Packaging lines in food and consumer goods plants need to lift packs off a belt, turn them, stand them on edge and set them in cases. Line builders buy the machine for this from dealers, who also install and repair it. They want a five-axis delta packing robot that hangs over the belt. A dealer's fitter must be able to change wearing parts and restore the zero positions on site with ordinary tools.

The robot is hosed down with the line. Its controller is a separate cabinet with the stop circuits. If power fails, nothing may drop, yet a trapped person must be freed by hand with the drives off (ISO 10218-1).

The maker has a machine shop with gear cutting, heat treatment, sheet metal, welding, moulding, printing, painting and assembly. It buys castings, forgings, composites, electronics and catalogue parts from regular suppliers.

| Need | Target or limit |
|---|---|
| Yearly volume | 400 |
| Payload with gripper | 10 kg, centred up to 150 mm from the tool face |
| Working circle | 1300 mm, over at least 180 mm of height |
| Tool turn / tilt | at least 180° / 90° either way |
| Cycle 25/305/25 mm and back, 10 kg | 0.65 s at most |
| Repeatability | 0.1 mm |
| Mass without cabinet | 148 kg at most |
| Swept circle, without gripper | 1850 mm at most |
| Height above mounting face, without cable bend | 200 mm at most |
| Sealing, temperature | IP67, 5 to 50 °C |
| Supply | 400 V, 1.28 kW mean |
| Frame | three M16 bolts, evenly spaced on a 713 mm circle |
| Tool face | ISO 9409-1, 63 mm circle, M6 |
| Works cost without cabinet | 12,000 dollars |

## Design

**What the cycle and the tilted pack ask**

The traverse of 305 mm has to take about 0.25 s. With even acceleration and braking that is 4 × 0.305 / 0.25² = 19.5 m/s². The pack's centre can lie 150 mm beyond the tool face. I put the tool face 100 mm from the tilt axis, so the lever is 250 mm and the traverse loads the tilt drive with 10 × 19.5 × 0.25 = 49 N m. Holding the pack level takes 10 × 9.81 × 0.25 = 25 N m. Every kilogram on the platform costs torque in the arms' drives, so motors belong in the base.

**Three arms, and how long**

Three arms with paired rods give x, y and z and keep the platform level. A fourth would share the load, but motor, gears, arm and rods add about 26 kg. My sum for three arms is already 167 kg against a limit of 148, and four would make 193 kg.

The shoulders stand 350 mm out. With a 975 mm rod, the platform joint at the far lower edge of the required band is 1271 mm from its shoulder. A 300 mm arm plus the rod spans 1275 mm, so it would be almost straight there and lose control. A 550 mm arm sweeps about 1875 mm, over the limit. I take 425 mm, which sweeps about 1640 mm and covers the full circle over 211 mm of height. The arm's angle then runs from 38° above level to just under 100° below; its range is 46° above to 100° below.

**Driving a shoulder**

Direct drive at several hundred N m would be too heavy. Bought low-play reducers would take a large share of 12,000 dollars three times over. I therefore build two spur stages into each leg of the base: 15:113 at module 1.25 and 18:90 at module 2, together 37.7:1. A 3 kW servo with 9.6 N m rated gives 362 N m before losses, and I rate the arm at 340. The drive's current limit holds the peak to 670 N m. At 600°/s the motor turns at 3770 rpm, under its limit of 4000. I estimate that a 0.59 s cycle, quicker than asked, needs 336 N m rms and 556 at peak.

At 670 N m the output teeth carry 670 / 0.09 = 7.4 kN, so the gears are case-hardened 16MnCr5. The output wheel must not slip on its shaft, or the arm loses its zero. It has a 48 H6/u6 shrink fit over a long hub, backed by a key. Taper roller bearings carry both shafts. Eccentric bushes set the output mesh, and sliding the motor sets the first.

The arm is a hollow A356 casting with 5 mm walls. Near the hub, peak torque bends it to less than 20 MPa. Eight M10 screws on a 58 mm circle hold it. Friction must carry 670 / 0.029 = 23 kN; at about 27 kN a screw and a friction of 0.15 they hold 32 kN. The heads then press on the A356 with 27,000 / 106 = 255 MPa, above its yield, so hardened washers must be sized and added.

**Rods that can't jump off**

Spring-held ball sockets are quick to change. But peak torque puts 670 / 0.425 / 2 = 790 N into each rod even at a right angle, and more when it leans, and the springs would have to exceed that. I use a pin, a centre block and a fork at each end, with polymer bushes and face seals. The fork's cheeks unscrew, so a rod comes off without disturbing its pins.

The tubes are carbon fibre, 30 × 26 mm and 865 mm long, at 0.24 kg. The same tube in steel weighs 1.2 kg, nearly 6 kg more over six rods. At a modulus of 100 GPa a 975 mm strut buckles near 18 kN.

**Turning the tool from the base**

Two wrist motors on the platform would add 6 kg and need cables in the wash zone. They stand in the base instead, each with a 12:96 helical stage, and drive the platform through telescopic shafts. Stood on the base's top, gearbox and motor would reach 222 mm above the mounting face. Stood on the base's floor, they reach 96 mm and fit under the hood.

At the platform, a spur pair of 18:89 turns the wrist. The second shaft passes through that wheel to a 10:40 bevel pair, which tilts the tool. The ratios are 39.6 and 32 to 1; rated torques are 85 and 68 N m, peaks 120 and 110. With the pack at a slant, traverse and weight together ask 10 × 0.25 × √(19.5² + 9.81²) = 55 N m, which lies below the tilt drive's rating; the lift's acceleration comes on top and must be worked out. Turning also tilts the tool, so the controller has to cancel that.

Across the whole band the telescopes run from 728 to 1188 mm between joints; their stops are at 724 and 1225. At the worst edge one leans 45°. A peak of 110 / 4 = 27.5 N m then puts up to 39 N m into a universal joint rated at 60. That rating falls steeply with the angle, so its maker must confirm it at 45°, or the joint must grow. A ball spline of size 20 carries the torque in each.

If the brakes are released and the platform falls, long polyurethane buffers in the telescopes catch it. I estimate 13.8 kN there. The two M5 screws of a flange, in A4-80, yield at 2 × 14.2 × 600 = 17 kN in a straight pull; what a leaning telescope adds in bending is still to be worked out. The 6 mm cross pins get 13,800 / (2 × 28.3) = 244 MPa of shear, at which soft pins may yield before the screws. I therefore use hardened pins to ISO 8734, in martensitic stainless steel for the wash zone, which I expect to hold over 600 MPa.

**Making 400 a year**

Base, gear and motor covers, hood, arms, gearbox housings, platform and wrist housing are sand cast in A356 and machined. Cores form the closed arms and the gear rooms, and patterns suit this volume better than die-casting tools. In iron, the base and its covers would grow from 57 to about 152 kg. The 9600 fork cheeks a year are investment cast in stainless 316, which leaves only the trunnion, joint face and holes to machine. Most other pieces are turned; gears are hobbed, and the bevel teeth milled. Bearings, seals, splines, universal joints, servos and carbon tubes are bought.

**Leads, assembly and service**

No cable leaves the base for the arms. Each motor has a power lead to the connector on the hood and a resolver lead to a board under it. A battery keeps the turn counts. The leads have 250 mm to spare, so the hood lifts far enough to unplug them. A button under the base releases the brakes from a permanent 24 V supply in the cabinet. A battery there buffers it with 4 A for ten minutes, or 16 Wh, so that the button still works after a mains failure.

The finished output and intermediate shafts can't pass each other endwise. They are slid into mesh on the bench and enter the case together from the cover's side. Motors follow, then upper gearboxes, hood, arms, telescopes, platform and rods. For service, each gear case has fill and drain plugs and a hole for a calibration pin that the arm meets at its zero. All five axes have facing zero notches.

**Check against the brief**

- Volume: the processes are chosen for 400 a year.
- Payload: met on static and traverse torque at the wrist; the full cycle is to be tested.
- Working circle: met in reach, 1300 mm over 211 mm. At the edge a rod leans 42° and its fork clears the pin's boss by only about 1 mm. Castings can vary by as much, so the boss must be slimmed; I will check this on the first robot.
- Turn and tilt: met, 360° and 105° either way.
- Cycle and mean power: to be tested.
- Repeatability: missed by my sum, to be tested, and the main risk. The two meshes' 0.03 mm of play is worth 0.18 mm at the elbow when load reverses. The bevel mesh adds 0.03 × 100 / 50 = 0.06 mm at the tool face and must be set closer. A split, sprung output wheel must take up its mesh's share, 0.03 × 425 / 90 = 0.14 mm; the springs have to be worked out. Peak torque needs all 36 mm of the present teeth, so the sprung part must stand beside them, and pinion and gear case must widen with it.
- Mass: missed. My sum is 167 kg, 19 kg over the limit; the base with its covers, at about 57 kg, is the first place to save. Its walls must be thinned as far as stiffness allows; will the buyer take what then remains above 148 kg?
- Swept circle: met, about 1640 mm. Height: met, 178 mm at the cable gland.
- IP67 and 5 to 50 °C: to be tested. The motor covers are closed and have no fan. At 336 of 340 N m rms, the main motors' heat in them has to be worked out.
- 400 V supply, M16 frame bolts and tool face: met, with 400 V motors, three pads at √(335² + 122²) = 356.5 mm and M6 on 63 mm.
- Hold without power: brakes provided, with 3.2 × 32 = 102 N m against 25 at the tilt and 12 × 37.7 = 452 N m at each arm, whose static load has to be worked out. Release with the drives off: missed so far. The button works even after a mains failure, but it drops the platform, by up to half a metre, onto whoever is trapped below. The cabinet must close the motors' windings through resistors whenever the drives are off, so that it sinks slowly but can still be pushed away by hand; speed and hand force have to be worked out. The fall onto the buffers is to be tested: their stiffness is only estimated.
- Service on site: pin and notches give the zeros. Pressed-in joint bushes need a sizing mandrel, so dealers must get whole centre blocks; changing these and the seals with ordinary tools is to be tried.
- Works cost: not costed, which must be done before release. Our own spur gears, sand castings and catalogue bearings serve it.

The hardened case of the gears also needs measuring on the first set.

Still missing from the model below:
- split output wheels in wider gear cases and, in the cabinet, resistors of the right size across the motors' windings: no release without them;
- hardened washers under the arms' M10 screws and slimmer bosses at the joint pins: no release without these either;
- a lighter base: no release either, unless the buyer accepts the mass.

design.py (build123d, millimetres) builds the pieces and their assembly, and ends with product, the parts list, where each made piece names the folder of its shop programs. Part 1 of 4:

FILE: design.py
"""Five-axis delta packing robot: 10 kg, 1300 mm working circle, hung from three pads."""

import math
from collections import defaultdict, namedtuple
from functools import cache

from build123d import *


Gear = namedtuple("Gear", "module teeth shift start end helix", defaults=[0])
Round = namedtuple("Round", "outside inside grooves", defaults=[(), ()])  # start z, then (d, to z) or (d, to d, to z); grooves: (d, from z, to z)
Holes = namedtuple("Holes", "plane spots d depth kind fine", defaults=[0])  # kind: drill, through, tap, tap through, ream, ream through, bore, flat; fine: a fine thread's pitch
Key = namedtuple("Key", "shaft width height start length")  # a parallel key DIN 6885 A on its shaft's +x side
Mark = namedtuple("Mark", "plane length depth", defaults=[1.5])  # a zero notch, from its plane's origin along x


def polar(r, angle, centre=(0, 0)):
    return centre[0] + r * math.cos(math.radians(angle)), centre[1] + r * math.sin(math.radians(angle))


def circle_of(count, diameter, start=0, centre=(0, 0)):
    return [polar(diameter / 2, start + 360 * k / count, centre) for k in range(count)]


def above(z):
    return Plane.XY.offset(z)


def below(z):
    """A face that looks down; its y runs the other way."""
    return Plane((0, 0, z), (1, 0, 0), (0, 0, -1))


def under(spots):
    return [(x, -y) for x, y in spots]


def radial(r, angle, z):
    """A face that looks down, with x away from the axis."""
    return Plane((*polar(r, angle), z), polar(1, angle), (0, 0, -1))


def pitch_radius(gear):
    return gear.module * gear.teeth / 2 / math.cos(math.radians(gear.helix))


def tip(gear):
    return round(2 * (pitch_radius(gear) + gear.module * (1 + gear.shift)), 2)


PITCH = {3: 0.5, 4: 0.7, 5: 0.8, 6: 1, 8: 1.25, 10: 1.5, 12: 1.75, 16: 2, 20: 2.5}
CLEAR = {3: 3.4, 4: 4.5, 5: 5.5, 6: 6.6, 8: 9, 10: 11, 16: 17.5}
KEY_DEPTHS = {5: (3, 2.3), 6: (3.5, 2.8), 8: (4, 3.3), 14: (5.5, 3.8)}  # by the key's width: in the shaft, in the hub
LEAD = 0.5  # lead-in on shafts and bores
DRAFT = math.tan(math.radians(1.5))
BACKLASH = 0.015  # mm off each gear; every mesh is set to 0.03 at assembly
MOTOR_SHIFT = 0.25  # each motor slides so far either way on its seat to set its mesh, and its four screws clamp it there
CORD, GROOVE_WIDTH, GROOVE_DEPTH = 2.5, 3.4, 1.95  # O-rings
BLEND = 3  # inside corners of castings
SPOT = 2.5  # depth of spot faces in castings
SHIM = 0.5  # chosen at assembly for the preload, the mesh or the end play
CUP_GRIP = 0.02  # the seats of the taper bearings' cups are so much under size
MARK = 3.2  # width of the notches that face each other at each axis's zero

# ---- Axes and links
HEIGHT = 1405
LEGS = (0, 120, 240)
NOSE_LEG = LEGS[2]  # the platform's nose and both wrist drives lie along this arm
SHOULDER = (350, -265)  # out from the centre line, down from the pads
ARM, ROD = 425, 975
HALF_PAIR = 95  # rods 190 apart
PLATFORM_RADIUS = 95
WRIST_DROP, TOOL_REACH = 140, 100
ARM_ZERO, ARM_RANGE = 10, (-56, 90)
TURN_RANGE, TILT_RANGE = 360, 105
PLATFORM_AT = (300, 30, -1198)
TOOL_HEADING, TILT = -15, 75
OVER_BELT, ON_BELT, OVER_CASE, IN_CASE = (-400, -150, -1020), (-400, -150, -1150), (380, 250, -1020), (380, 250, -1150)

# ---- Main gear train. A leg's frame: x outward, y up, z from the arm's middle toward the oval cover
# At 670 N m and a load factor of 1.4 the output stage has 1310 MPa on its flanks and 430 MPa at its roots
MOTOR_PINION = Gear(1.25, 15, 0.3, 122, 142)
MID_WHEEL = Gear(1.25, 113, -0.3, 123, 141)
MID_PINION = Gear(2, 18, 0.2, 143, 181)
OUT_WHEEL = Gear(2, 90, -0.2, 144, 180)
CASE_LEAN = 112  # from the output to the intermediate shaft
MID = polar(pitch_radius(MID_PINION) + pitch_radius(OUT_WHEEL), CASE_LEAN, SHOULDER)
MOTOR = polar(pitch_radius(MOTOR_PINION) + pitch_radius(MID_WHEEL), 90, MID)
TAPERS = {"32004": (20, 42, 15, 100), "32005": (25, 47, 15, 110), "32008": (40, 68, 19, 270), "32012": (60, 95, 23, 590)}  # bore, outside, width, grams
CAGE_ROOMS = {"32004": (37, 3), "32005": (41, 3), "32008": (61, 4), "32012": (86, 4)}  # the bore of each cup's shoulder, and the room behind the cup
ARM_FACE, RING_FACE, BOSS_FACE, MOTOR_FACE, CASE_BACK, CASE_FLOOR, CASE_FACE = 50, 57, 72, 86, 108, 119, 175
OUT_CONES, MID_CONES = (100, 181), (113, 182)  # where the bearing cones seat
WEB, MID_WEB = 167, 133
OUT_HUB, OUT_SLEEVE = 131, 68  # where the output wheel's hub meets its spacer, and the outside of both beside the intermediate wheel
OUT_KEY, MID_KEY = Key(48, 14, 9, OUT_HUB + 2, 45), Key(28, 8, 7, 114.5, 18)
OUT_SEAT, IT6 = OUT_KEY.shaft + 0.07, 0.016  # shrink fit 48 H6/u6, ISO 286: it carries the arm's reversing torque, and the key backs it
WHEEL_GRIP, WHEEL_BAND = 0.041, 0.013  # shrink fit 28 H6/t6, ISO 286, of the intermediate wheel and the bevel wheel
MOTOR_PINION_BLANK = Round((96, (12.03, 121), (15, MOTOR_PINION.start), (tip(MOTOR_PINION), MOTOR_PINION.end)))
MID_SHAFT = Round((98, (20.01, MID_CONES[0]), (MID_KEY.shaft + WHEEL_GRIP, MID_WEB), (30.5, MID_PINION.start), (tip(MID_PINION), MID_PINION.end), (28, MID_CONES[1]), (20.01, 197)))
MID_WHEEL_BLANK = Round((114, (46, MID_WHEEL.start), (tip(MID_WHEEL), MID_WHEEL.end)), (114, (MID_KEY.shaft, MID_WEB), (124, MID_WHEEL.end)))
OUT_SHAFT = Round((ARM_FACE, (79.98, 73), (67, 77), (60.02, OUT_CONES[0] + 1), (59.6, OUT_HUB - 0.5), (OUT_SEAT, OUT_CONES[1] - 0.5), (40.02, 200)), (ARM_FACE, (0, 100), (25, 200)))
OUT_WHEEL_BLANK = Round((OUT_HUB, (OUT_SLEEVE, OUT_WHEEL.start), (tip(OUT_WHEEL), OUT_WHEEL.end), (70, OUT_CONES[1])), (OUT_HUB, (OUT_KEY.shaft, OUT_CONES[1])))
OUT_RECESS, OUT_RECESS_CORNER = (80, 160), 1.5  # between hub and rim on the cover's side, down to the web
OUT_WHEEL_HOLES = Holes(above(WEB), circle_of(8, 118, 22.5), 32, WEB - OUT_WHEEL.start, "through")  # they lighten it and take the puller's claws
# Both cups of the intermediate shaft sit in eccentric bushes. These are pressed in with their dots at one angle, found from the measured centres and teeth, which sets the output mesh
ECCENTRIC, BUSH_SEAT, BUSH_LENGTH, BUSH_FLOOR = 0.25, 50, 16, CAGE_ROOMS["32004"][1]
MID_SEAT = polar(ECCENTRIC, CASE_LEAN + 90, MID)
BUSH_BACKS = (MID_CONES[0] - TAPERS["32004"][2] - BUSH_FLOOR, MID_CONES[1] + TAPERS["32004"][2] + BUSH_FLOOR)
BUSH_OUTSIDE, BUSH_BAND = BUSH_SEAT + 0.07, 0.025  # press fit 50 H7/u7, ISO 286: it stays tight in the warm aluminium
ECCENTRIC_BUSH = Round((0, (BUSH_OUTSIDE, BUSH_LENGTH)), (0, (CAGE_ROOMS["32004"][0], BUSH_LENGTH)))
ECCENTRIC_HOLES = (Holes(above(BUSH_LENGTH), [(-ECCENTRIC, 0)], TAPERS["32004"][1] - CUP_GRIP, BUSH_LENGTH - BUSH_FLOOR, "bore"), Holes(above(BUSH_LENGTH), [(23, 0)], 1.5, 0.8, "drill"))
OUT_SPACER = Round((OUT_CONES[0], (OUT_SLEEVE, OUT_HUB)), (OUT_CONES[0], (60.1, OUT_HUB)))
SEAL_RING = Round((RING_FACE, (138, BOSS_FACE), (94.97, 77)), (RING_FACE, (110, 67), (CAGE_ROOMS["32012"][0], 77)))
RING_MARK = Mark(radial(58.5, 180 - ARM_ZERO, RING_FACE), 13)
RING_SCREWS, HUB_SCREWS, HUB_DOWEL = circle_of(6, 124), circle_of(9, 58)[1:], circle_of(9, 58)[:1]
RING_CORD = 53.25
SEAL_RING_HOLES = (Holes(below(RING_FACE), RING_SCREWS, 9.5, 5.5, "flat"), Holes(below(RING_FACE), RING_SCREWS, CLEAR[5], 15, "through"))
OUT_SHAFT_HOLES = (Holes(below(ARM_FACE), HUB_SCREWS, 10, 17.5, "tap"), Holes(below(ARM_FACE), under(HUB_DOWEL), 8, 11, "ream"))

# ---- Base; its x runs along the nose leg, z = 0 on the pads
BASE_TOP, BASE_CREASE, BASE_BOTTOM, BASE_WALL, BASE_FLOOR = -5, -82, -148, 9, -134
LEG_END, LEG_OUTER, LEG_INNER, LEG_ROOM = 403, 166, 53, 236
BODY_FACE, BODY_FACE_LOW, BODY_SIDE, BODY_SIDE_LOW = 189, 169, 140, 135
OVAL = (120, 100)  # radii round the output and the intermediate shaft
CASE_WALL, CASE_ROUND, OUT_BOSS = 25, 24, (86, 72)
COVER_SCREW_INSET, COVER_CORD_INSET = 12, 20.4
COVER_SCREWS = ([polar(OVAL[1] - COVER_SCREW_INSET, CASE_LEAN + a, MID) for a in (-61, 0, 61)] + [polar(117, CASE_LEAN + a, SHOULDER) for a in (-57, 57)]
                + [polar(OVAL[0] - COVER_SCREW_INSET, CASE_LEAN + a, SHOULDER) for a in (-155, -105, 105, 155)])
COVER_DOWELS = [polar(OVAL[1] - COVER_SCREW_INSET, CASE_LEAN + 30, MID), polar(OVAL[0] - COVER_SCREW_INSET, CASE_LEAN - 130, SHOULDER)]  # a round pin and a diamond pin
COVER_DOWEL_SUNK, COVER_DOWEL_PROUD = 12.5, 7.5  # in the case, and into the cover
OIL_PLUGS = (((316, -361), 64), ((406, -172), 88))  # drain and fill: place, face
GAUGE_BOSS, GAUGE_PIN = ((451, -233), 100), 6  # with its plug out it takes the calibration pin, which the arm's datum pad meets at the arm's zero
MID_BOSS = 33  # radius of the boss behind the intermediate bearing
MOTOR_COVER_FACE, MOTOR_COVER_END = 50, -160
MOTOR_COVER_SCREWS = [(MOTOR[0] + x, MOTOR[1] + y) for x, y in ((-71, 62), (71, 62), (-25, -85), (25, -85))]
MOTOR_FLANGE = [(90, 78, 10), (-90, 78, 10), (-90, -34, 20), (-52, -78, 10), (-36, -99, 14), (36, -99, 14), (52, -78, 10), (90, -34, 20)]
MOTOR_ROOM, MOTOR_HOOD = (75, 65, 110), (83, 72, 117)  # half width, half height, x + y on the cut corners
MOTOR_SCREWS = circle_of(4, 130, 45)  # IEC flange F130, spigot 110
PAD, EYE = (335, -122), (205, -110)  # mounting pad with M16 and a sleeve seat; M12 for a lifting eye
LID = [(174, 126, 18), (-135, 126, 25), (-180, 95, 25), (-180, -105, 25), (-90, -155, 25), (174, -155, 18)]
LID_FACE, LID_TOP, LID_RIM, LID_CORD_INSET = 9, 21, 21.5, 17.5
LID_SCREWS = [(160, 114), (75, 117), (0, 117), (-72, 117), (-131, 116), (-170, 89), (-171, 25), (-171, -40), (-169, -98), (-88, -145), (0, -146), (80, -146), (160, -143), (165, -55), (165, 30)]
HOOD, HOOD_TOP, HOOD_WALL = [(134, 106, 26), (-134, 106, 26), (-134, 6, 26), (134, 6, 26)], 127, 5
POWER_PLUG, SIGNAL_SOCKET, VENT = (56, -106), (-40, -108), (-148, 62)
PLUG_SCREWS = [(POWER_PLUG[0] + x, POWER_PLUG[1] + y) for x in (-41.5, 41.5) for y in (-16, 16)]  # rectangular connector, size 10B: 83 x 32
BUTTON, ROUND_BOSS, FLAT_BOSS, EARTH = (15, -150), (72, -130), (-46, -130), (0, -100)
BOARD_AT, BOARD, BOARD_DROP = (-45, -40), (150, 72, 1.6), 10
BOARD_HOLES = [(x * (BOARD[0] / 2 - 5), y * (BOARD[1] / 2 - 5)) for x in (-1, 1) for y in (-1, 1)]
RESOLVER_PLUGS, SIGNAL_PLUG, BATTERY_PLUG = [(x, -27) for x in (-50, -25, 0, 25, 50)], (-20, 27), (50, 27)  # on the board
BATTERY_AT, BATTERY_EARS = (92, -35), [(-38, 0), (38, 0)]
MOTOR_PLUGS = [((140, -92, -78), 180), ((12, 52, -52), 270), ((-112, -106, -70), 0), ((92, -8, -40), 270), ((-32, -84, -45), 0)]  # where each motor's lead enters its plug, and its heading
MOTOR_PLUG_LENGTH, LEAD_BOX = 50, 5  # the mated pair; how far the box of the flying leads stands out of a motor

# ---- Covers, in a leg's frame
COVER_RIM, COVER_CEILING, COVER_DOME, COVER_BOSS, COVER_SEAT, COVER_CROWN = 185, 186, 203, 210, 197, 58
MOTOR_COVER_WALL, MOTOR_COVER_RIM, MOTOR_COVER_SEAT = 4.5, 42, 30

# ---- Upper gearboxes of axes 4 and 5, packed with grease, about their output shafts, z as in the base
WRIST_PINION = Gear(1, 12, 0.35, -94.5, -78.5, 15)
WRIST_WHEEL = Gear(1, 96, -0.35, -92.5, -80.5, -15)
WRIST_MOTOR = (0, pitch_radius(WRIST_PINION) + pitch_radius(WRIST_WHEEL))
GEARBOXES = [(78, 0), (-78, 0)]
GEARBOX_SEAT, GEARBOX_JOINT, GEARBOX_CEILING, GEARBOX_TOP, WRIST_MOTOR_FACE = -131, -119, -77, -69, -54
GEARBOX_OD, GEARBOX_BORE, GEARBOX_PILOT, EAR_RADIUS, EAR_TOP = 144, 132, 112, 9, -105
GEARBOX_EARS = [polar(82, a) for a in (48, 132, 228, 312)]
JOINING_SCREWS, JOINING_DOWEL = [polar(82, a) for a in (105, 270)], polar(82, 75)  # they keep plate and housing one unit; the spigot centres them, and the dowel only clocks them
PLATE_EARS = sorted([*GEARBOX_EARS, *JOINING_SCREWS, JOINING_DOWEL], key=lambda spot: math.atan2(spot[1], spot[0]) % math.tau)
FLOOR_SCREWS = [(x + a, y + b) for x, y in GEARBOXES for a, b in GEARBOX_EARS] + [EARTH]
WRIST_CONES = (-95, -78)
WRIST_MOTOR_SCREWS = circle_of(4, 90, 45, WRIST_MOTOR)  # 80 mm servo flange, spigot 70
# Drive flange, from its hub's end: keyed, and clamped on its shaft by a central screw (7 kN); the universal joint's screws stand outside its yokes
FLANGE_SEAT, FLANGE_LENGTH, FLANGE_HUB, FLANGE_SHAFT = -111.5, 25.5, 20, 19.5
FLANGE_HEAD, FLANGE_HEAD_THICK, FLANGE_SPIGOT, FLANGE_CORD = 64, 7, 28, 18.25
FLANGE_SCREWS, FLANGE_DOWEL = circle_of(2, 52, 90), circle_of(2, 52)[:1]
FLANGE_PIN, FLANGE_PIN_DEPTH = 4, 3.5  # the dowel is shut in between two blind holes
FLANGE_KEY, WRIST_KEY = Key(16, 5, 5, 2, 16), Key(24, 6, 6, WRIST_WHEEL.start + 0.5, 12)
OUTPUT_STUB = FLANGE_KEY.shaft + 0.01  # the gearbox shafts' ends, onto which a drive flange is pressed
INPUT_STUB = FLANGE_KEY.shaft - 0.01  # the platform's pinions stand in their bearings when their flanges come, so these slide on
WRIST_SHAFT_KEYS = (WRIST_KEY, FLANGE_KEY._replace(start=FLANGE_SEAT - FLANGE_KEY.start - FLANGE_KEY.length))
WRIST_SHAFT_HOLES = tuple(Holes(below(FLANGE_SEAT - FLANGE_SHAFT), [(0, 0)], *size) for size in ((6, 19.5, "tap"), (CLEAR[6], 5, "drill")))  # the counterbore gives the screw room to stretch
WRIST_PINION_BLANK = Round((WRIST_PINION.start, (tip(WRIST_PINION), WRIST_PINION.end), (10, -76), (8.02, -58)))
WRIST_SHAFT = Round((FLANGE_SEAT - FLANGE_SHAFT, (OUTPUT_STUB, FLANGE_SEAT), (20.01, WRIST_CONES[0]), (29, WRIST_WHEEL.start), (WRIST_KEY.shaft + 0.02, WRIST_CONES[1]), (20.01, -63)))
WRIST_WHEEL_BLANK = Round((WRIST_WHEEL.start, (tip(WRIST_WHEEL), WRIST_WHEEL.end)), (WRIST_WHEEL.start, (WRIST_KEY.shaft, WRIST_WHEEL.end)))
GEARBOX_PLATE = Round((-143, (GEARBOX_PILOT - 0.1, GEARBOX_SEAT), (184, GEARBOX_JOINT), (GEARBOX_BORE - 0.02, -107), (56, -98)),
                      (-143, (100, -127), (60, -119.5), (50, -115), (CAGE_ROOMS["32004"][0], -110), (42 - CUP_GRIP, -98)),
                      [(GEARBOX_BORE - 2 * GROOVE_DEPTH, -114.7, -111.3), (GEARBOX_PILOT - 2 * GROOVE_DEPTH, -140.7, -137.3)])
DRIVE_FLANGE = Round((0, (24, 5), (41, 45, 8), (45, FLANGE_LENGTH - FLANGE_HEAD_THICK), (FLANGE_HEAD, FLANGE_LENGTH), (FLANGE_SPIGOT - 0.02, FLANGE_LENGTH + 2.5)),
                     (0, (FLANGE_KEY.shaft, FLANGE_HUB), (23, FLANGE_LENGTH + 2.5)))
DRIVE_FLANGE_HOLES = (Holes(above(FLANGE_LENGTH), FLANGE_SCREWS, 5, FLANGE_HEAD_THICK, "tap through"), Holes(above(FLANGE_LENGTH), FLANGE_DOWEL, FLANGE_PIN, FLANGE_PIN_DEPTH, "ream"))

# ---- Upper arm: x along it, y up, z toward the gear case
ARM_SECTIONS = [(20, -45, 48, 38, 16), (398, -19, 36, 34, 12), (424, -16, 29, 33, 11), (440, -7, 12, 30, 6)]  # x, bottom, top, half width, cut corner
ARM_WALL, HUB_RADIUS, HUB_END, HUB_PILOT, HUB_FLOOR, HUB_POST = 5, 56, -52, 54, 30, -42
ARM_PLUG, ARM_PADS = (335, 8), [(215, 45), (250, 44)]
ARM_SPOTS, SPOT_FACE = [(140, 4), (372, 8)], 38.5  # two cast locating pads on the gear side
GAUGE_PAD = tuple((Rot(0, 0, ARM_ZERO) * Pos(Vector(GAUGE_BOSS[0]) - Vector(SHOULDER))).position - Vector(0, GAUGE_PIN / 2))[:2]
MARK_FLAT, MARK_FOOT = 54, 30  # the square face on the hub that carries the zero notch
ARM_MARK = Mark(Plane((-MARK_FLAT, 0, HUB_PILOT), (-1, 0, 0), (0, 0, 1)), 6, HUB_PILOT - MARK_FOOT)
PIN_SEAT = 27  # from a boss's face to the centre of its joint
BAR_END, BAR_RADIUS = HALF_PAIR - PIN_SEAT, 17
HUB_CAP = Round((-60, (84, 104, -56), (104, HUB_END - 1.5), (95, HUB_END), (87.95, -44)), (-60, (CLEAR[16], -44)), [(88 - 2 * GROOVE_DEPTH, -49.7, -46.3)])  # the step under its rim is for prying it out
PLUG_DISC = Round((-5.5, (30.08, -2), (33.6, 0)))
PLUG_FACE = 35

# ---- Rod joints, about their centres
BALL, BALL_FLAT, BUSH_FACE, CHEEK_INSIDE, CHEEK_OUTSIDE, CHEEK_HALF_WIDTH = 46, 17, 18.08, 20, 31, 16
BRIDGE, ROOT_FLAT, FORK_SCREW, FORK_SEAT, TUBE_START = (37, 50), 12, 43.5, 21, 55
JOURNAL, BUSH_OD, SEAL_STEP, TRUNNION_END, PIN_HEX = 13.98, 16, 22, 10.5, 30  # the bushes are sized to 14 with a mandrel once they are pressed in
PIN_FACE, PIN_END, PIN_FILLET = 18.02, 19, 1.2  # a shim on the pin's end sets the block's end play
FORK_DOWELS = (-9.5, 9.5)
JOINT_PIN = Round((-51, (12, -35.5), (9.4, -32), (15.98, -PIN_SEAT), (PIN_HEX, 36, -25.2), (36, -21.8), (36, PIN_HEX, -CHEEK_INSIDE), (SEAL_STEP, -PIN_FACE), (JOURNAL, PIN_END)))
PIN_HOLE = Holes(above(PIN_END), [(0, 0)], 6, 14, "tap")
JOINT_CAP = Round((PIN_FACE, (SEAL_STEP, CHEEK_INSIDE), (31, 23)), (PIN_FACE, (14.1, PIN_END + SHIM), (CLEAR[6], 23)))
FORK_ROOT = Round((BRIDGE[0], (28, 36, 41), (36, BRIDGE[1] + 0.2), (36, 30, TUBE_START), (25.85, 90)), (BRIDGE[0], (0, 53), (21, 90)))
ROD_TUBE = (30, 26)
CHEEK = [(CHEEK_INSIDE, -18, 0), (CHEEK_OUTSIDE, -18, 0), (CHEEK_OUTSIDE, 34, 16), (20, BRIDGE[1], 8), (ROOT_FLAT, BRIDGE[1], 0), (ROOT_FLAT, BRIDGE[0], 0), (CHEEK_INSIDE, 27, 12)]

# ---- Telescopic shafts, from the centre of a universal joint
YOKE_FACE, YOKE_PLATE, YOKE_HUB, CROSS_PIN = 33, 6.5, (22, 38), 30
SPLINE, SPLINE_END, SPLINE_GROOVE = 20, 672, 4.8  # shaft and bushing are a matched ball spline, size 20
SPLINE_ROWS = circle_of(4, 22, 45)
SPLINE_SHAFT = Round((YOKE_HUB[0], (SPLINE, SPLINE_END)))
TUBE, TUBE_FOOT, TUBE_TOP, NUT, SLEEVE_FLOOR = (45, 41), 48, 680, (32, 63), 42
TUBE_SLEEVE = Round((YOKE_HUB[0], (SPLINE - 0.01, YOKE_HUB[1]), (44, 49, 41), (49, 72)), (YOKE_HUB[0], (0, SLEEVE_FLOOR), (36, TUBE_FOOT), (TUBE[0] + 0.15, 72)))
SLEEVE_FOOT, NUT_SEAT = TUBE_TOP - 72, TUBE_TOP - 70
BUSHING_SLEEVE = Round((SLEEVE_FOOT, (TUBE[1] - 0.15, TUBE_TOP - 3), (TUBE[0], TUBE_TOP)), (SLEEVE_FOOT, (24, NUT_SEAT), (NUT[0], TUBE_TOP)))
KEY_PIN, NUT_KEYWAY, KEYWAY_DEPTH = 4, 26, 2.5  # two pins through the sleeve stand in the bushing's keyway
KEY_PINS = [NUT_SEAT + NUT[1] / 2 + z for z in (-9, 9)]
# End stops: a platform that falls with its brakes off lands on the long buffers, and hangs by the drive flanges' screws
GUIDE_DISC, DISC_FLATS = Round((SPLINE_END - 5, (TUBE[1] - 0.4, SPLINE_END)), (SPLINE_END - 5, (SPLINE - 0.08, SPLINE_END))), 36  # air passes its flats
STOP_WASHER = Round((SPLINE_END, (35, SPLINE_END + 6)), (SPLINE_END, (CLEAR[8], SPLINE_END + 1.5), (CLEAR[8], 18, SPLINE_END + 6)))
BUFFER_BORE = SPLINE - 0.5  # they are stretched onto the shaft
BUFFERS = {"Fall buffer": (BUFFER_BORE, 35, 50), "Top buffer": (BUFFER_BORE, 40, 6)}  # bore, outside, length
BUFFER_SHORE = {"Fall buffer": 95, "Top buffer": 90}

# ---- Platform: x toward the nose, z = 0 through the joint pins
TURN_PINION = Gear(1.5, 18, 0.2, -16, 2)
TURN_WHEEL = Gear(1.5, 89, -0.2, -14, 0)
INPUT = (pitch_radius(TURN_PINION) + pitch_radius(TURN_WHEEL), 0)
PLATFORM_ROUND, NOSE_END, NOSE_HALF, NOSE_BOTTOM = 89, 135, 42, -52
PLATFORM_TOP, PLATFORM_FLOOR, PLATFORM_WALL, SKIRT, SKIRT_END, SKIRT_BORE = 21, -17, 7, 66, -64, 120
GASKET, GASKET_SHEET = 1, 1.2  # squeezed, and as cut
LID_CROWN, PLATFORM_LID_TOP, LID_BOSS_TOP, SEAL_TOP = 32, 35, 37, 39
PLATFORM_SCREWS = [polar(79, s * a) for a in (38, 78, 119, 161) for s in (1, -1)] + [(123, 18), (123, -18)]
PLATFORM_DOWELS, FILL_PLUG, DRAIN_PLUG = [polar(80, 180), polar(80, -58)], (-9, 63), (97, 0)
PLATE_SCREWS, SUPPORT_SCREWS = circle_of(3, 80, 60), [polar(29.5, a) for a in (-65, 0, 65)]
SUPPORT_PIN, SUPPORT_SHIFT, SUPPORT_FLANGE = polar(29.5, 86), 0.15, 70  # the pin takes the tooth force; the support shifts so far in its seat, which the flange's seal bears
MAIN_BEARING, RING_SEAT, NECK_TOP = (-35, -22), -40, -56
CLAMP_GAP, BEARING_RING_CORD = 0.15, 47.25  # the gap lets the screws clamp the crossed roller bearing's rings
BEARING_RING_SCREWS, NECK_SCREWS = circle_of(6, 106, 30), circle_of(12, 50, 15)
RACES = {"Bearing 3203": (17, 40, 17.5, 96), "Bearing 6303": (17, 47, 14, 115), "Crossed roller": (60, 90, 13, 300)}  # bore, outside, width, grams
SUPPORT_SEAT, INPUT_BEARING = 2, (4, 21.5)
INPUT_END, INPUT_KEY = INPUT_BEARING[1] + FLANGE_SHAFT, FLANGE_KEY._replace(start=INPUT_BEARING[1] + FLANGE_KEY.start)
INPUT_HOLES = tuple(holes._replace(plane=above(INPUT_END)) for holes in WRIST_SHAFT_HOLES)
SKIRT_MARK = Mark(radial(57, 90 - NOSE_LEG, SKIRT_END), 12)
TURN_PINION_BLANK = Round((-31, (11.99, -18), (16, TURN_PINION.start), (tip(TURN_PINION), TURN_PINION.end), (22, INPUT_BEARING[0]), (17.01, INPUT_BEARING[1] - 1), (17.01, INPUT_STUB, INPUT_BEARING[1]), (INPUT_STUB, INPUT_END)))
SUPPORT = Round((-32, (24, -23), (42, SUPPORT_SEAT), (SUPPORT_FLANGE, 10), (48, 25.5)), (-32, (17.98, -19), (34, INPUT_BEARING[0]), (39.98, 25.5)))
SUPPORT_GROOVE = (42.5, INPUT_BEARING[1], INPUT_BEARING[1] + 1.85)  # DIN 472 for a bore of 40
SUPPORT_WINDOW = tip(TURN_WHEEL) / 2 + 1.3
TURN_WHEEL_BLANK = Round((-25, (59.98, MAIN_BEARING[1]), (68, TURN_WHEEL.start), (tip(TURN_WHEEL), TURN_WHEEL.end)), (-25, (34, -9), (120, TURN_WHEEL.end)))
HOLLOW_SHAFT = Round((-66.5, (39.98, NECK_TOP), (70, MAIN_BEARING[0]), (60.01, -25 - CLAMP_GAP)), (-66.5, (34, -25 - CLAMP_GAP)))
BEARING_RING = Round((-50, (117, RING_SEAT - CLAMP_GAP), (89.96, MAIN_BEARING[0])), (-50, (85, -42), (81, MAIN_BEARING[0])))
BEARING_RING_HOLES = (Holes(below(-50), BEARING_RING_SCREWS, 8, 4.5, "flat"), Holes(below(-50), BEARING_RING_SCREWS, CLEAR[4], 10, "through"))
SEAL_PLATE = Round((7, (56, 22), (65.97, PLATFORM_LID_TOP), (112, SEAL_TOP)), (7, (47.02, SEAL_TOP - 7), (60, SEAL_TOP)), [(66 - 2 * GROOVE_DEPTH, 26.8, 30.2)])
SEAL_PLATE_LOBE = 15

# ---- Wrist, about the point where axes 4 and 5 meet; y is the tilt axis
BEVEL_MODULE, BEVEL_TEETH, BEVEL_FACE, BEVEL_PRESSURE = 2.5, (10, 40), 17, 22.5  # 1360 MPa on the flanks at 110 N m and a load factor of 1.5
BEVEL_SHIFT, BEVEL_ADDENDUM, BEVEL_DEDENDUM = 0.3, 0.85, 1
NECK, NECK_END, DRUM, DRUM_FACE, DRUM_BACK, DRUM_BORE = 53, WRIST_DROP + NECK_TOP, 64, 36, -46, 102
PINION_BEARING, TILT_CONES, WHEEL_SEAT, NECK_PLUG, NECK_CORD = 55.5, (-19, 25), 5, 66, 31.25  # a shim under the pinion's bearing and one behind the wheel's back cup set the mesh
BEVEL_HUB, BEVEL_RECESS, BEVEL_WEB = 44, 66, 11.5  # the wheel's hub stands in a recess inside its teeth
BEVEL_KEY, BEVEL_INPUT_KEY = MID_KEY._replace(start=WHEEL_SEAT + 1), INPUT_KEY._replace(start=WRIST_DROP + INPUT_KEY.start)
BEVEL_INPUT_HOLES = tuple(holes._replace(plane=above(WRIST_DROP + INPUT_END)) for holes in WRIST_SHAFT_HOLES)
SPACER_ENDS = (PINION_BEARING + RACES["Bearing 3203"][2], WRIST_DROP + INPUT_BEARING[1] - RACES["Bearing 6303"][2])  # between the bevel pinion's inner rings, which the flange's screw clamps through it
PINION_SPACER = Round((SPACER_ENDS[0], (23, SPACER_ENDS[1])), (SPACER_ENDS[0], (17.5, SPACER_ENDS[1])))
DRUM_SCREWS = circle_of(18, 115, 0)
YOKE_INSIDE, TENON, TENON_END, YOKE_EYE, YOKE_EYE_FACE, YOKE_SLOT = 56, 16, 65, 20, 76, (70.5, -14)
TENON_GRIP = 0.03  # the tenons are ground to their yoke's measured slot, 0.02 to 0.03 over it, and the yoke goes on at 150 C
TILT_TRACK, TILT_LEAD, TILT_END = 24.9, 53, 23  # the cones slip over the hardened seal tracks, and the lips over the tenons and up a cone
TILT_SHAFT = Round((-TENON_END, (TILT_END, -YOKE_INSIDE), (TILT_END, TILT_TRACK, -TILT_LEAD), (TILT_TRACK, -35), (TILT_TRACK, 25.01, -34), (25.01, TILT_CONES[0]), (32, WHEEL_SEAT), (BEVEL_KEY.shaft + WHEEL_GRIP, TILT_CONES[1]), (25.01, 40),
                    (25.01, TILT_TRACK, 41), (TILT_TRACK, TILT_LEAD), (TILT_TRACK, TILT_END, YOKE_INSIDE), (TILT_END, TENON_END)), (-TENON_END, (12, -58), (0, 58), (12, TENON_END)))
TILT_SHAFT_HOLES = (Holes(above(58), [(0, 0)], 10, 18, "tap"), Holes(below(-58), [(0, 0)], 10, 18, "tap"))
WRIST_COVER = Round((26, (DRUM_BORE - 0.08, DRUM_FACE), (2 * DRUM - 2, 41), (98, 44), (72, 56, 49), (56, 52)), (26, (47 - CUP_GRIP, 40.5), (CAGE_ROOMS["32005"][0], 43), (38, 45), (40, 52)),
                    [(DRUM_BORE - 2 * GROOVE_DEPTH, 29.3, 32.7)])
TILT_CAP = Round((43, (10, 55.5), (7.7, 58.5), (11.98, YOKE_EYE_FACE), (37, 81)))
CAP_FLATS = 34
YOKE_BAND, YOKE_BRIDGE, FLANGE_OD, YOKE_PORT = (60, 72), (-81, -92), 86, -45
NECK_MARK, DRUM_MARK = Mark(Plane((0, NECK, 67), (0, 0, 1), (0, 1, 0)), 11), Mark(Plane((-23.5, DRUM_BACK, 0), (-1, 0, 0), (0, -1, 0)), 7)
YOKE_MARK = Mark(Plane((-YOKE_EYE, 4 - YOKE_INSIDE, 0), (0, -1, 0), (-1, 0, 0)), 14)
TOOL_FACE = below(-TOOL_REACH)  # ISO 9409-1-63: M6 on a 63 circle, pin 6 H7, recess 40 H7
TOOL_HOLES = (Holes(TOOL_FACE, [(0, 0)], 40, 6, "bore"), Holes(TOOL_FACE, [(0, 0)], 30, 19, "through"), Holes(TOOL_FACE, circle_of(8, 63)[1:], 6, 10, "tap"), Holes(TOOL_FACE, circle_of(8, 63)[:1], 6, 8, "ream"))


# ---- Sketches and features that several pieces share
def corners_of(points, inset=0):
    """The corners (x, y, radius) of an anticlockwise outline, moved inward."""
    out = []
    for before, here, after in zip(points[-1:] + points[:-1], points, points[1:] + points[:1]):
        p = Vector(here[:2])
        a, b = (p - Vector(before[:2])).normalized(), (Vector(after[:2]) - p).normalized()
        p += Vector(-a.Y - b.Y, a.X + b.X) * (inset / (1 + a.dot(b)))
        out.append((p.X, p.Y, here[2] and max(here[2] - math.copysign(1, a.cross(b).Z) * inset, 2)))
    return out


def rounded(points, inset=0, at=(0, 0)):
    points = corners_of([(x + at[0], y + at[1], r) for x, y, r in points], inset)
    with BuildSketch() as sketch:
        with BuildLine():
            ends = []
            for before, (x, y, r), after in zip(points[-1:] + points[:-1], points, points[1:] + points[:1]):
                p = Vector(x, y)
                a, b = (Vector(before[:2]) - p).normalized(), (Vector(after[:2]) - p).normalized()
                half = math.acos(a.dot(b)) / 2
                ends.append((p + a * (r / math.tan(half)), p + b * (r / math.tan(half))))
                if r:
                    ThreePointArc(ends[-1][0], p + (a + b).normalized() * (r / math.sin(half) - r), ends[-1][1])
            for one, next_one in zip(ends, ends[1:] + ends[:1]):
                Line(one[1], next_one[0])
        make_face()
    return sketch.sketch


def rectangle(x0, x1, y0, y1, r):
    return [(x1, y1, r), (x0, y1, r), (x0, y0, r), (x1, y0, r)]


def octagon(x, y, cut, r):
    quarter = [(x, cut - x), (cut - y, y)]
    half = quarter + [(-a, b) for a, b in quarter[::-1]]
    return [(a, b, r) for a, b in half + [(-a, -b) for a, b in half]]


def oval(inset):
    """The gear case's outline, moved inward."""
    side = math.degrees(math.acos((OVAL[0] - OVAL[1]) / math.dist(SHOULDER, MID)))
    low, high = ([polar(r - inset, CASE_LEAN + a, c) for a in angles] for r, c, angles in ((OVAL[0], SHOULDER, (side, 180, -side)), (OVAL[1], MID, (-side, 0, side))))
    with BuildSketch() as sketch:
        with BuildLine():
            ThreePointArc(*low)
            Line(low[2], high[0])
            ThreePointArc(*high)
            Line(high[2], low[0])
        make_face()
    return sketch.sketch


def discs(spots, r):
    with BuildSketch() as sketch:
        with Locations(*spots):
            Circle(r)
    return sketch.sketch


def at_z(z, sketch):
    return Pos(0, 0, z) * sketch


def posts(spots, r, z0, z1, slope=2 * DRAFT, stock=0):
    """Bosses of radius r at their free end z1, which widen toward z0."""
    return [Solid.make_cone(r + slope * abs(z1 - z0), r - slope * stock, abs(z1 - z0) + stock, Plane((*spot, z0), z_dir=(0, 0, z1 - z0))) for spot in spots]


def lands(steps):
    z, points = steps[0], []
    for *d, end in steps[1:]:
        points += [(d[0] / 2, z), (d[-1] / 2, end)]
        z = end
    return [p for k, p in enumerate(points) if k == 0 or p != points[k - 1]]


def contour(piece, edge=LEAD, rim=0):
    """A turned piece's half section as (r, z), anticlockwise, its square outside corners chamfered, but for those of a toothed rim."""
    outside = lands(piece.outside)
    points = outside + (lands(piece.inside) if piece.inside else [(0, outside[0][1]), (0, outside[-1][1])])[::-1]
    out = []
    for before, p, after in zip(points[-1:] + points[:-1], points, points[1:] + points[:1]):
        a, b = Vector(before) - Vector(p), Vector(after) - Vector(p)
        size = min(edge, a.length / 2.5, b.length / 2.5)
        if p[0] and p[0] != rim / 2 and abs(a.dot(b)) < 1e-6 and a.cross(b).Z < 0 and size >= 0.2:
            out += [tuple(Vector(p) + way.normalized() * round(size, 1))[:2] for way in (a, b)]
        else:
            out.append(p)
    return out


def profile(points):
    with BuildSketch(Plane.XZ) as sketch:
        Polygon(*points, align=None)
    return sketch.sketch


def half_section(piece, edge=LEAD):
    with BuildSketch(Plane.XZ) as sketch:
        Polygon(*contour(piece, edge), align=None)
        for d, z0, z1 in piece.grooves:
            with Locations((d / 2, z0)):
                Rectangle(10, z1 - z0, align=Align.MIN, mode=Mode.SUBTRACT)
    return sketch.sketch


def thread_pitch(holes):
    return holes.fine or PITCH[holes.d]


def core_depth(holes):
    return holes.depth + 2 * thread_pitch(holes) if holes.kind == "tap" else holes.depth + 1.5 * (holes.kind == "ream")


def drilled(*groups):
    """What drills, taps, reamers and boring bars take out. Threads stand at their major diameter."""
    solids = []
    for holes in groups:
        r, depth, point = holes.d / 2, holes.depth, math.tan(math.radians(20))
        lead = LEAD if holes.kind in ("bore", "ream", "ream through") else 0
        shape = [(0, 0), (r + lead, 0), (r, -lead)][: 2 + bool(lead)] + [(r, -depth)]
        if holes.kind in ("tap", "ream"):
            core = r - (thread_pitch(holes) / 2 if holes.kind == "tap" else 0.1)
            shape += [(core, -depth), (core, -core_depth(holes)), (0, -core_depth(holes) - core * point)]
        else:
            shape += [(0, -depth - r * point * (holes.kind == "drill"))]
        tool = Solid.revolve(profile(shape).face(), 360, Axis.Z)
        solids += [tool.moved(holes.plane.location * Pos(*spot)) for spot in holes.spots]
    return solids


def seal_groove(outline, z, way):
    """An O-ring's groove along outline(inset), sunk from z."""
    with BuildPart() as groove:
        extrude(at_z(z, outline(-GROOVE_WIDTH / 2) - outline(GROOVE_WIDTH / 2)), GROOVE_DEPTH, dir=(0, 0, way))
    return groove.part


def key_outline(key):
    """Seen from +x, on the floor of its seat."""
    with BuildSketch(Plane.YZ.offset(key.shaft / 2 - KEY_DEPTHS[key.width][0])) as outline:
        with Locations((0, key.start + key.length / 2)):
            SlotOverall(key.length, key.width, rotation=90)
    return outline.sketch


def keyseat(key):
    return Solid.extrude(key_outline(key).face(), (key.height, 0, 0))


def keyway(key, hub):
    """Through the whole length of a turned hub."""
    return Solid.make_box(key.shaft / 2 + KEY_DEPTHS[key.width][1], key.width, hub.outside[-1][-1] - hub.outside[0], Plane((0, -key.width / 2, hub.outside[0])))


def notch(mark):
    with BuildPart() as cut:
        with BuildSketch(mark.plane):
            SlotCenterPoint((mark.length / 2, 0), (0, 0), MARK)
        extrude(amount=-mark.depth)
    return cut.part


def root_radius(gear):
    return pitch_radius(gear) - gear.module * (1.25 - gear.shift)


def gear_outline(gear):
    """Involute teeth at 20 degrees, one centred on x."""
    slant = math.cos(math.radians(gear.helix))
    pressure, pitch, root, top = math.atan(math.tan(math.radians(20)) / slant), pitch_radius(gear), root_radius(gear), tip(gear) / 2
    thick = gear.module / slant * (math.pi / 2 + 2 * gear.shift * math.tan(math.radians(20))) - BACKLASH

    def half(r):
        roll = math.acos(min(pitch * math.cos(pressure) / r, 1))
        return math.degrees(thick / 2 / pitch + math.tan(pressure) - pressure - math.tan(roll) + roll)

    step, small = 360 / gear.teeth, gear.teeth < 30
    foot = root + 0.4 * gear.module * small
    flank = [(r, half(r)) for r in (foot + (top - foot) * k / (2 + 2 * small) for k in range(3 + 2 * small))]
    if small:
        flank = [(root, half(foot) + math.degrees(0.22 * gear.module / root)), (root + 0.16 * gear.module, half(foot) + math.degrees(0.06 * gear.module / root))] + flank
    with BuildSketch() as outline:
        edges = []
        for k in range(gear.teeth):
            rise, fall = [polar(r, k * step - a) for r, a in flank], [polar(r, k * step + a) for r, a in flank[::-1]]
            for side, then in ((rise, fall[0]), (fall, polar(root, (k + 1) * step - flank[0][1]))):
                edges += [Edge.make_three_point_arc(*side[n : n + 3]) for n in range(0, len(side) - 1, 2)] + [Edge.make_line(side[-1], then)]
        add(Face(Wire(edges)), clean=False)
    return outline.sketch.face()

def twist(gear, z):
    return math.degrees((z - gear.start) * math.tan(math.radians(gear.helix)) / pitch_radius(gear))


def teeth(gear):
    """The toothed rim, solid to the axis."""
    outline, width = at_z(gear.start, gear_outline(gear)), (0, 0, gear.end - gear.start)
    return Solid.extrude_linear_with_rotation(outline, (0, 0, gear.start), width, twist(gear, gear.end)) if gear.helix else Solid.extrude(outline, width)


def bevel_cone(k):
    """Of the pinion (0) or wheel (1): the pitch angle, cone distance, addendum and dedendum."""
    shift = BEVEL_SHIFT * (1 - 2 * k)
    return math.atan2(BEVEL_TEETH[k], BEVEL_TEETH[1 - k]), BEVEL_MODULE * math.hypot(*BEVEL_TEETH) / 2, BEVEL_MODULE * (BEVEL_ADDENDUM + shift), BEVEL_MODULE * (BEVEL_DEDENDUM - shift)


def bevel_point(k, share, height, across=0):
    """The point that lies height over the pitch cone at the heel, drawn in toward the apex."""
    angle, cone, *_ = bevel_cone(k)
    return Vector(cone * math.sin(angle) + height * math.cos(angle), across, cone * math.cos(angle) - height * math.sin(angle)) * share


def bevel_flank(k, count=5):
    """One side of a tooth gap at the heel, from root to past the tip: (height, across)."""
    angle, cone, addendum, dedendum = bevel_cone(k)
    pitch, pressure = cone * math.tan(angle), math.radians(BEVEL_PRESSURE)
    gap = BEVEL_MODULE * (math.pi / 2 - 2 * BEVEL_SHIFT * (1 - 2 * k) * math.tan(pressure)) + 1.5 * BACKLASH
    points = []
    for n in range(count):
        r = pitch - dedendum + (addendum + dedendum + 0.3) * n / (count - 1)
        roll = math.acos(min(pitch * math.cos(pressure) / r, 1))
        half = gap / 2 / pitch - math.tan(pressure) + pressure + math.tan(roll) - roll
        points.append((r * math.cos(half) - pitch, r * math.sin(half)))
    return points


def bevel_gaps(k):
    flank, toe = bevel_flank(k), 1 - BEVEL_FACE / bevel_cone(k)[1]
    sections = []
    for share in (toe - 0.06, 1.02):
        left, right = ([bevel_point(k, share, h, way * w) for h, w in flank] for way in (1, -1))
        top = bevel_point(k, share, flank[-1][0] + 1.5)
        sections.append(Wire([Edge.make_spline(left), Edge.make_line(left[-1], top), Edge.make_line(top, right[-1]), Edge.make_spline(right[::-1]), Edge.make_line(right[0], left[0])]))
    gap = Solid.make_loft(sections, ruled=True)
    return [gap.rotate(Axis.Z, 360 * n / BEVEL_TEETH[k]) for n in range(BEVEL_TEETH[k])]


def bevel_blank(k):
    _, cone, addendum, dedendum = bevel_cone(k)
    toe = 1 - BEVEL_FACE / cone
    b, c, d = (bevel_point(k, share, h) for share, h in ((toe, addendum), (1, addendum), (1, -dedendum - 1.5)))
    if k:
        return Round((WHEEL_SEAT, (BEVEL_HUB, b.Z), (2 * b.X, 2 * c.X, c.Z), (2 * c.X, 2 * d.X, d.Z), (2 * d.X, 20), (BEVEL_HUB, TILT_CONES[1])), (WHEEL_SEAT, (BEVEL_KEY.shaft, TILT_CONES[1])))
    top = WRIST_DROP + INPUT_BEARING[1]
    return Round((b.Z, (2 * b.X, 2 * c.X, c.Z), (2 * c.X, 21, d.Z), (21, PINION_BEARING), (17.01, PINION_BEARING + 21), (16.8, top - 15), (17.01, top - 1), (17.01, INPUT_STUB, top), (INPUT_STUB, WRIST_DROP + INPUT_END)))


# ---- Base
def leg_frame(angle):
    return Rot(0, 0, angle) * Plane.XZ.location


def base_plan(inset, face=BODY_FACE, side=BODY_SIDE, end=LEG_END):
    """The pinwheel seen from above."""
    root = (LEG_OUTER - side * math.cos(math.radians(60))) / math.sin(math.radians(60))
    leg = [(end, -LEG_OUTER, 13), (end, -LEG_INNER, 13), (face, -LEG_INNER, 22), (face, side, 20), (root, side, 52)]
    return rounded([(*polar(math.hypot(x, y), math.degrees(math.atan2(y, x)) + a), r) for a in LEGS for x, y, r in leg], inset)


def base_levels(inset, top, bottom, end=LEG_END):
    share = (bottom - BASE_CREASE) / (BASE_BOTTOM - BASE_CREASE)
    low = base_plan(inset + DRAFT * (BASE_TOP - bottom), BODY_FACE + share * (BODY_FACE_LOW - BODY_FACE), BODY_SIDE + share * (BODY_SIDE_LOW - BODY_SIDE), end)
    return [at_z(top, base_plan(inset, end=end)), at_z(BASE_CREASE, base_plan(inset + DRAFT * (BASE_TOP - BASE_CREASE), end=end)), at_z(bottom, low)]


@cache
def gear_case(stock=0):
    with BuildPart() as case:
        extrude(at_z(CASE_BACK, oval(0)), CASE_FACE + stock - CASE_BACK, dir=(0, 0, 1))
        fillet(case.edges().group_by(Axis.Z)[0], CASE_ROUND)
        add(posts([SHOULDER], OUT_BOSS[1], CASE_BACK + 2, BOSS_FACE, (OUT_BOSS[0] - OUT_BOSS[1]) / (CASE_BACK - BOSS_FACE), stock))
        fillet([e for e in case.edges().filter_by(GeomType.CIRCLE) if abs(e.radius - OUT_BOSS[0]) < 0.1 and e.is_closed], 8)
        extrude(at_z(MOTOR_COVER_FACE - stock, rounded(MOTOR_FLANGE, at=MOTOR)), CASE_FLOOR + 12 - MOTOR_COVER_FACE + stock, dir=(0, 0, 1))
        for spot, face in OIL_PLUGS:
            add(posts([spot], 14, CASE_BACK + 30, face, 0.06, stock))
        add(posts([GAUGE_BOSS[0]], 10.5, CASE_BACK + 25, GAUGE_BOSS[1], 0.1, stock) + posts([MID], MID_BOSS, CASE_BACK + 2, MOTOR_FACE))
        # the blend from the body's underside into the case
        extrude(at_z(CASE_BACK + 16, rounded([(160, -140, 0), (160, BASE_BOTTOM + 1, 0), (208, BASE_BOTTOM + 1, 26), (219, -200, 0), (228, -200, 0), (228, -140, 0)])), 28, dir=(0, 0, 1))
    return case.part


@cache
def gear_room(stock=0):
    """The oil room, with the pinion's pocket above it and a sump behind each plug."""
    with BuildPart() as room:
        extrude(at_z(CASE_FLOOR, oval(CASE_WALL)), CASE_FACE + stock - CASE_FLOOR, dir=(0, 0, 1))
        fillet(room.edges().group_by(Axis.Z)[0], 5)
        extrude(at_z(CASE_FLOOR + 1, rounded(rectangle(250, 385, -130, -48, 15))), 27, dir=(0, 0, 1))
        extrude(at_z(CASE_FLOOR + 14, discs([OIL_PLUGS[0][0], (OIL_PLUGS[1][0][0] - 5, OIL_PLUGS[1][0][1])], 11)), 14, dir=(0, 0, 1))
        extrude(at_z(OUT_CONES[0] + 3, discs([SHOULDER], 53.5)), 20, dir=(0, 0, 1))
        add(posts([MID], 28, CASE_FLOOR + 1, BUSH_BACKS[0] + BUSH_LENGTH, 0.2))
    return room.part


@cache
def motor_room(stock=0):
    with BuildPart() as room:
        extrude(at_z(MOTOR_COVER_FACE - stock, rounded(octagon(*MOTOR_ROOM, 14), at=MOTOR)), MOTOR_FACE - 2 - MOTOR_COVER_FACE + stock, dir=(0, 0, 1))
        extrude(at_z(LEG_INNER + BASE_WALL + 2, rounded(rectangle(LEG_ROOM - 25, LEG_ROOM + 8, -114, -56, 4))), 30, dir=(0, 0, 1))  # the motor's plugs pass through here
    return room.part


def gearbox_outline(grow=0):
    """A circle with its ears, blended by the cutter's radius."""
    r, half, blend, reach = GEARBOX_OD / 2 + grow, EAR_RADIUS + grow, 7, math.hypot(*GEARBOX_EARS[0])
    foot = math.degrees(math.asin((half + blend) / (r + blend)))
    root = (r + blend) * math.cos(math.radians(foot))
    with BuildSketch() as sketch:
        with BuildLine():
            angles = [math.degrees(math.atan2(y, x)) % 360 for x, y in PLATE_EARS]
            for a, following in zip(angles, angles[1:] + [angles[0] + 360]):
                ear = [(Rot(0, 0, a) * Pos(x, y)).position for x, y in ((root, -half), (reach, -half), (reach + half, 0), (reach, half), (root, half))]
                RadiusArc(polar(r, a - foot), ear[0], blend)
                Line(*ear[:2])
                ThreePointArc(*ear[1:4])
                Line(*ear[3:])
                RadiusArc(ear[4], polar(r, a + foot), blend)
                RadiusArc(polar(r, a + foot), polar(r, following - foot), -r)
        make_face()
    return sketch.sketch


@cache
def base_skin(stock=0):
    with BuildPart() as skin:
        loft(base_levels(0, BASE_TOP, BASE_BOTTOM), ruled=True)
        fillet(skin.edges().group_by(Axis.Z)[0], 8)
        fillet(skin.edges().group_by(Axis.Z)[-1], 3)
        corner = at_z(LEG_INNER - 10, rounded([(LEG_END + 5, -108, 0), (352, -170, 0), (LEG_END + 5, -170, 0)]))
        for a in LEGS:
            extrude(leg_frame(a) * corner, CASE_FLOOR + 10 - LEG_INNER + 10, dir=(leg_frame(a) * Pos(0, 0, 1)).position, mode=Mode.SUBTRACT)
        add([leg_frame(a) * gear_case(stock) for a in LEGS])
        loft([at_z(BASE_TOP - 2, rounded(LID, -0.5)), at_z(LID_FACE + stock, rounded(LID, stock / 32))], ruled=True)
        add([Rot(0, 0, a) * pad for a in LEGS for pad in posts([PAD], 30, BASE_TOP - 2, 0, 0.5, stock) + posts([EYE], 17, BASE_TOP - 2, BASE_TOP + 3, 0.5)])
        add(posts([ROUND_BOSS], 20, BASE_BOTTOM + 2, BASE_BOTTOM - 9, 0.4) + posts([BUTTON], 23, BASE_BOTTOM + 2, BASE_BOTTOM - 2, 0.4, stock) + posts([FLAT_BOSS], 26, BASE_BOTTOM + 2, BASE_BOTTOM - 1.5, 0.4))
    return skin.part


@cache
def base_room(stock=0):
    with BuildPart() as room:
        loft(base_levels(BASE_WALL, BASE_TOP - BASE_WALL, BASE_FLOOR, LEG_ROOM), ruled=True)
        extrude(at_z(BASE_TOP - BASE_WALL - 1, rounded(LID, LID_RIM)), LID_FACE + stock - BASE_TOP + BASE_WALL + 1, dir=(0, 0, 1))
        add(posts(FLOOR_SCREWS, EAR_RADIUS, BASE_FLOOR - 1, GEARBOX_SEAT, 0.2, stock), mode=Mode.SUBTRACT)
        add([Rot(0, 0, a) * boss for a in LEGS for boss in posts([EYE], 15, BASE_TOP - 5, -34)], mode=Mode.SUBTRACT)
    return room.part


def round_leg(spot):
    return [polar(math.hypot(*spot), math.degrees(math.atan2(spot[1], spot[0])) + a) for a in LEGS]


COVER_SIDE_HOLES = (Holes(above(CASE_FACE), COVER_SCREWS, 8, 16, "tap"), Holes(above(CASE_FACE), COVER_DOWELS, 8, COVER_DOWEL_SUNK + 0.5, "ream"),
                    Holes(above(OUT_CONES[0] + 3), [SHOULDER], 95, OUT_CONES[0] + 3 - BOSS_FACE, "bore"), Holes(above(BUSH_BACKS[0] + BUSH_LENGTH), [MID_SEAT], BUSH_SEAT, BUSH_LENGTH, "bore"))
MOTOR_SIDE_HOLES = (Holes(below(MOTOR_COVER_FACE), under(MOTOR_COVER_SCREWS), 8, 16, "tap"), Holes(below(MOTOR_FACE), under([MOTOR]), 110 + 2 * MOTOR_SHIFT, 3.6, "bore"),
                    Holes(below(MOTOR_FACE + 3.6), under([MOTOR]), 34, 31, "through"), Holes(below(MOTOR_FACE), [(MOTOR[0] + x, y - MOTOR[1]) for x, y in MOTOR_SCREWS], 8, 16, "tap"),
                    Holes(below(BOSS_FACE), [(SHOULDER[0] + x, y - SHOULDER[1]) for x, y in RING_SCREWS], 5, 12, "tap"),
                    *(Holes(below(face), under([spot]), d, depth, kind, 1.5) for spot, face in OIL_PLUGS for d, depth, kind in ((12, 14, "tap"), (8, CASE_FLOOR + 17 - face, "through"))))
GAUGE_HOLES = (Holes(below(GAUGE_BOSS[1]), under(GAUGE_BOSS[:1]), 8, 9, "tap", 1), Holes(below(GAUGE_BOSS[1] + 11), under(GAUGE_BOSS[:1]), GAUGE_PIN, 14, "ream"))
BASE_TOP_HOLES = (Holes(above(LID_FACE), LID_SCREWS, 6, 14, "tap"), Holes(above(0), round_leg(PAD), 25, 6, "bore"), Holes(above(-6), round_leg(PAD), 16, 26, "tap"),
                  Holes(above(BASE_TOP + 3), round_leg(EYE), 12, 20, "tap"), Holes(above(BASE_FLOOR), GEARBOXES, GEARBOX_PILOT, BASE_FLOOR - BASE_BOTTOM, "bore"),
                  Holes(above(GEARBOX_SEAT), FLOOR_SCREWS, 6, 10.5, "tap"))
BASE_BOTTOM_HOLES = (Holes(below(BASE_BOTTOM - 2), under([BUTTON]), 22.5, BASE_FLOOR - BASE_BOTTOM + 2, "through"),)  # 22 mm control device


def motor_seat():
    return rounded(octagon(61, 61, 107.5, 10), at=MOTOR)


def ring_groove(inset):
    return discs([SHOULDER], RING_CORD - inset)


@cache
def make_base():
    with BuildPart() as base:
        add(base_skin())
        add(base_room(), mode=Mode.SUBTRACT)
        add([leg_frame(a) * room for a in LEGS for room in (gear_room(), motor_room())], mode=Mode.SUBTRACT)
        for a in LEGS:
            frame = leg_frame(a)
            extrude(frame * at_z(MOTOR_FACE - 2, motor_seat()), 2, dir=(frame * Pos(0, 0, 1)).position, mode=Mode.SUBTRACT)
        ring = seal_groove(ring_groove, BOSS_FACE, 1)
        cuts = [ring, *drilled(*COVER_SIDE_HOLES, *MOTOR_SIDE_HOLES, *GAUGE_HOLES)]
        add([leg_frame(a) * cut for a in LEGS for cut in cuts] + drilled(*BASE_TOP_HOLES, *BASE_BOTTOM_HOLES), mode=Mode.SUBTRACT)
    return base.part


# ---- Gear cover, in a leg's frame
def cover_groove(inset):
    return oval(COVER_CORD_INSET + inset)


OUT_CUP, MID_CUP = OUT_CONES[1] + TAPERS["32008"][2] + SHIM, BUSH_BACKS[1] + SHIM
GEAR_COVER_HOLES = (Holes(below(CASE_FACE), under(COVER_SCREWS), CLEAR[8], COVER_SEAT - CASE_FACE, "through"), Holes(below(CASE_FACE), under(COVER_DOWELS), 8.02, COVER_DOWEL_PROUD + 1, "ream"),
                    Holes(below(COVER_CEILING), under([SHOULDER]), 68 - CUP_GRIP, OUT_CUP - COVER_CEILING, "bore"), Holes(below(COVER_CEILING), under([MID_SEAT]), BUSH_SEAT, MID_CUP - COVER_CEILING, "bore"),
                    Holes(below(OUT_CUP), under([SHOULDER]), CAGE_ROOMS["32008"][0], CAGE_ROOMS["32008"][1] - SHIM, "flat"))


@cache
def gear_cover_skin(stock=0):
    with BuildPart() as cover:
        loft([at_z(CASE_FACE - stock, oval(-0.04 * stock)), at_z(COVER_RIM, oval(0.4)), at_z(COVER_DOME, oval(COVER_CROWN - 6))], ruled=True)
        fillet(cover.edges().group_by(Axis.Z)[-1], 30)
        fillet(cover.edges().filter_by(lambda e: e.bounding_box().size.Z < 0.1 and abs(e.center().Z - COVER_RIM) < 0.1), 5)
        add(posts([SHOULDER, MID], 39, COVER_DOME - 3, COVER_BOSS, 0.15))
        fillet(cover.edges(Select.NEW), BLEND)
        fillet(cover.edges().group_by(Axis.Z)[-1], 2.5)
        add(posts(COVER_SCREWS, 8.5, COVER_RIM - 1, COVER_SEAT, 0.15, stock))
        fillet(cover.edges(Select.NEW), BLEND)
    return cover.part


@cache
def gear_cover_room(stock=0):
    with BuildPart() as room:
        loft([at_z(CASE_FACE - stock, oval(CASE_WALL - 0.4)), at_z(COVER_CEILING, oval(CASE_WALL + 2))], ruled=True)
    return room.part


@cache
def make_gear_cover():
    with BuildPart() as cover:
        add(gear_cover_skin())
        add([gear_cover_room(), seal_groove(cover_groove, CASE_FACE, 1), *drilled(*GEAR_COVER_HOLES)], mode=Mode.SUBTRACT)
    return cover.part


# ---- Motor cover, in a leg's frame
def motor_hood(inset):
    return rounded(octagon(*MOTOR_HOOD, 22), inset, MOTOR)


def motor_groove(inset):
    return motor_hood(inset + 0.5)


MOTOR_COVER_HOLES = (Holes(above(MOTOR_COVER_FACE), MOTOR_COVER_SCREWS, CLEAR[8], MOTOR_COVER_FACE - MOTOR_COVER_SEAT, "through"), Holes(below(MOTOR_COVER_SEAT - SPOT), under(MOTOR_COVER_SCREWS), 18, SPOT, "flat"))
MOTOR_COVER_TAPER = DRAFT * (MOTOR_COVER_RIM - MOTOR_COVER_END)


@cache
def motor_cover_skin(stock=0):
    with BuildPart() as cover:
        loft([at_z(MOTOR_COVER_RIM + 1, motor_hood(0)), at_z(MOTOR_COVER_END, motor_hood(MOTOR_COVER_TAPER))], ruled=True)
        fillet(cover.edges().group_by(Axis.Z)[0], 15)
        loft([at_z(MOTOR_COVER_FACE + stock, rounded(MOTOR_FLANGE, at=MOTOR)), at_z(MOTOR_COVER_RIM, rounded(MOTOR_FLANGE, 0.3, MOTOR))], ruled=True)
        fillet(cover.edges(Select.NEW), BLEND)
        add(posts(MOTOR_COVER_SCREWS[:2], 14, MOTOR_COVER_RIM + 1, MOTOR_COVER_SEAT - SPOT))
        lug = rectangle(-38, 38, -98, -60, 13)
        loft([at_z(MOTOR_COVER_RIM + 1, rounded(lug, 0.5, MOTOR)), at_z(MOTOR_COVER_SEAT - SPOT, rounded(lug, 1, MOTOR))], ruled=True)
    return cover.part
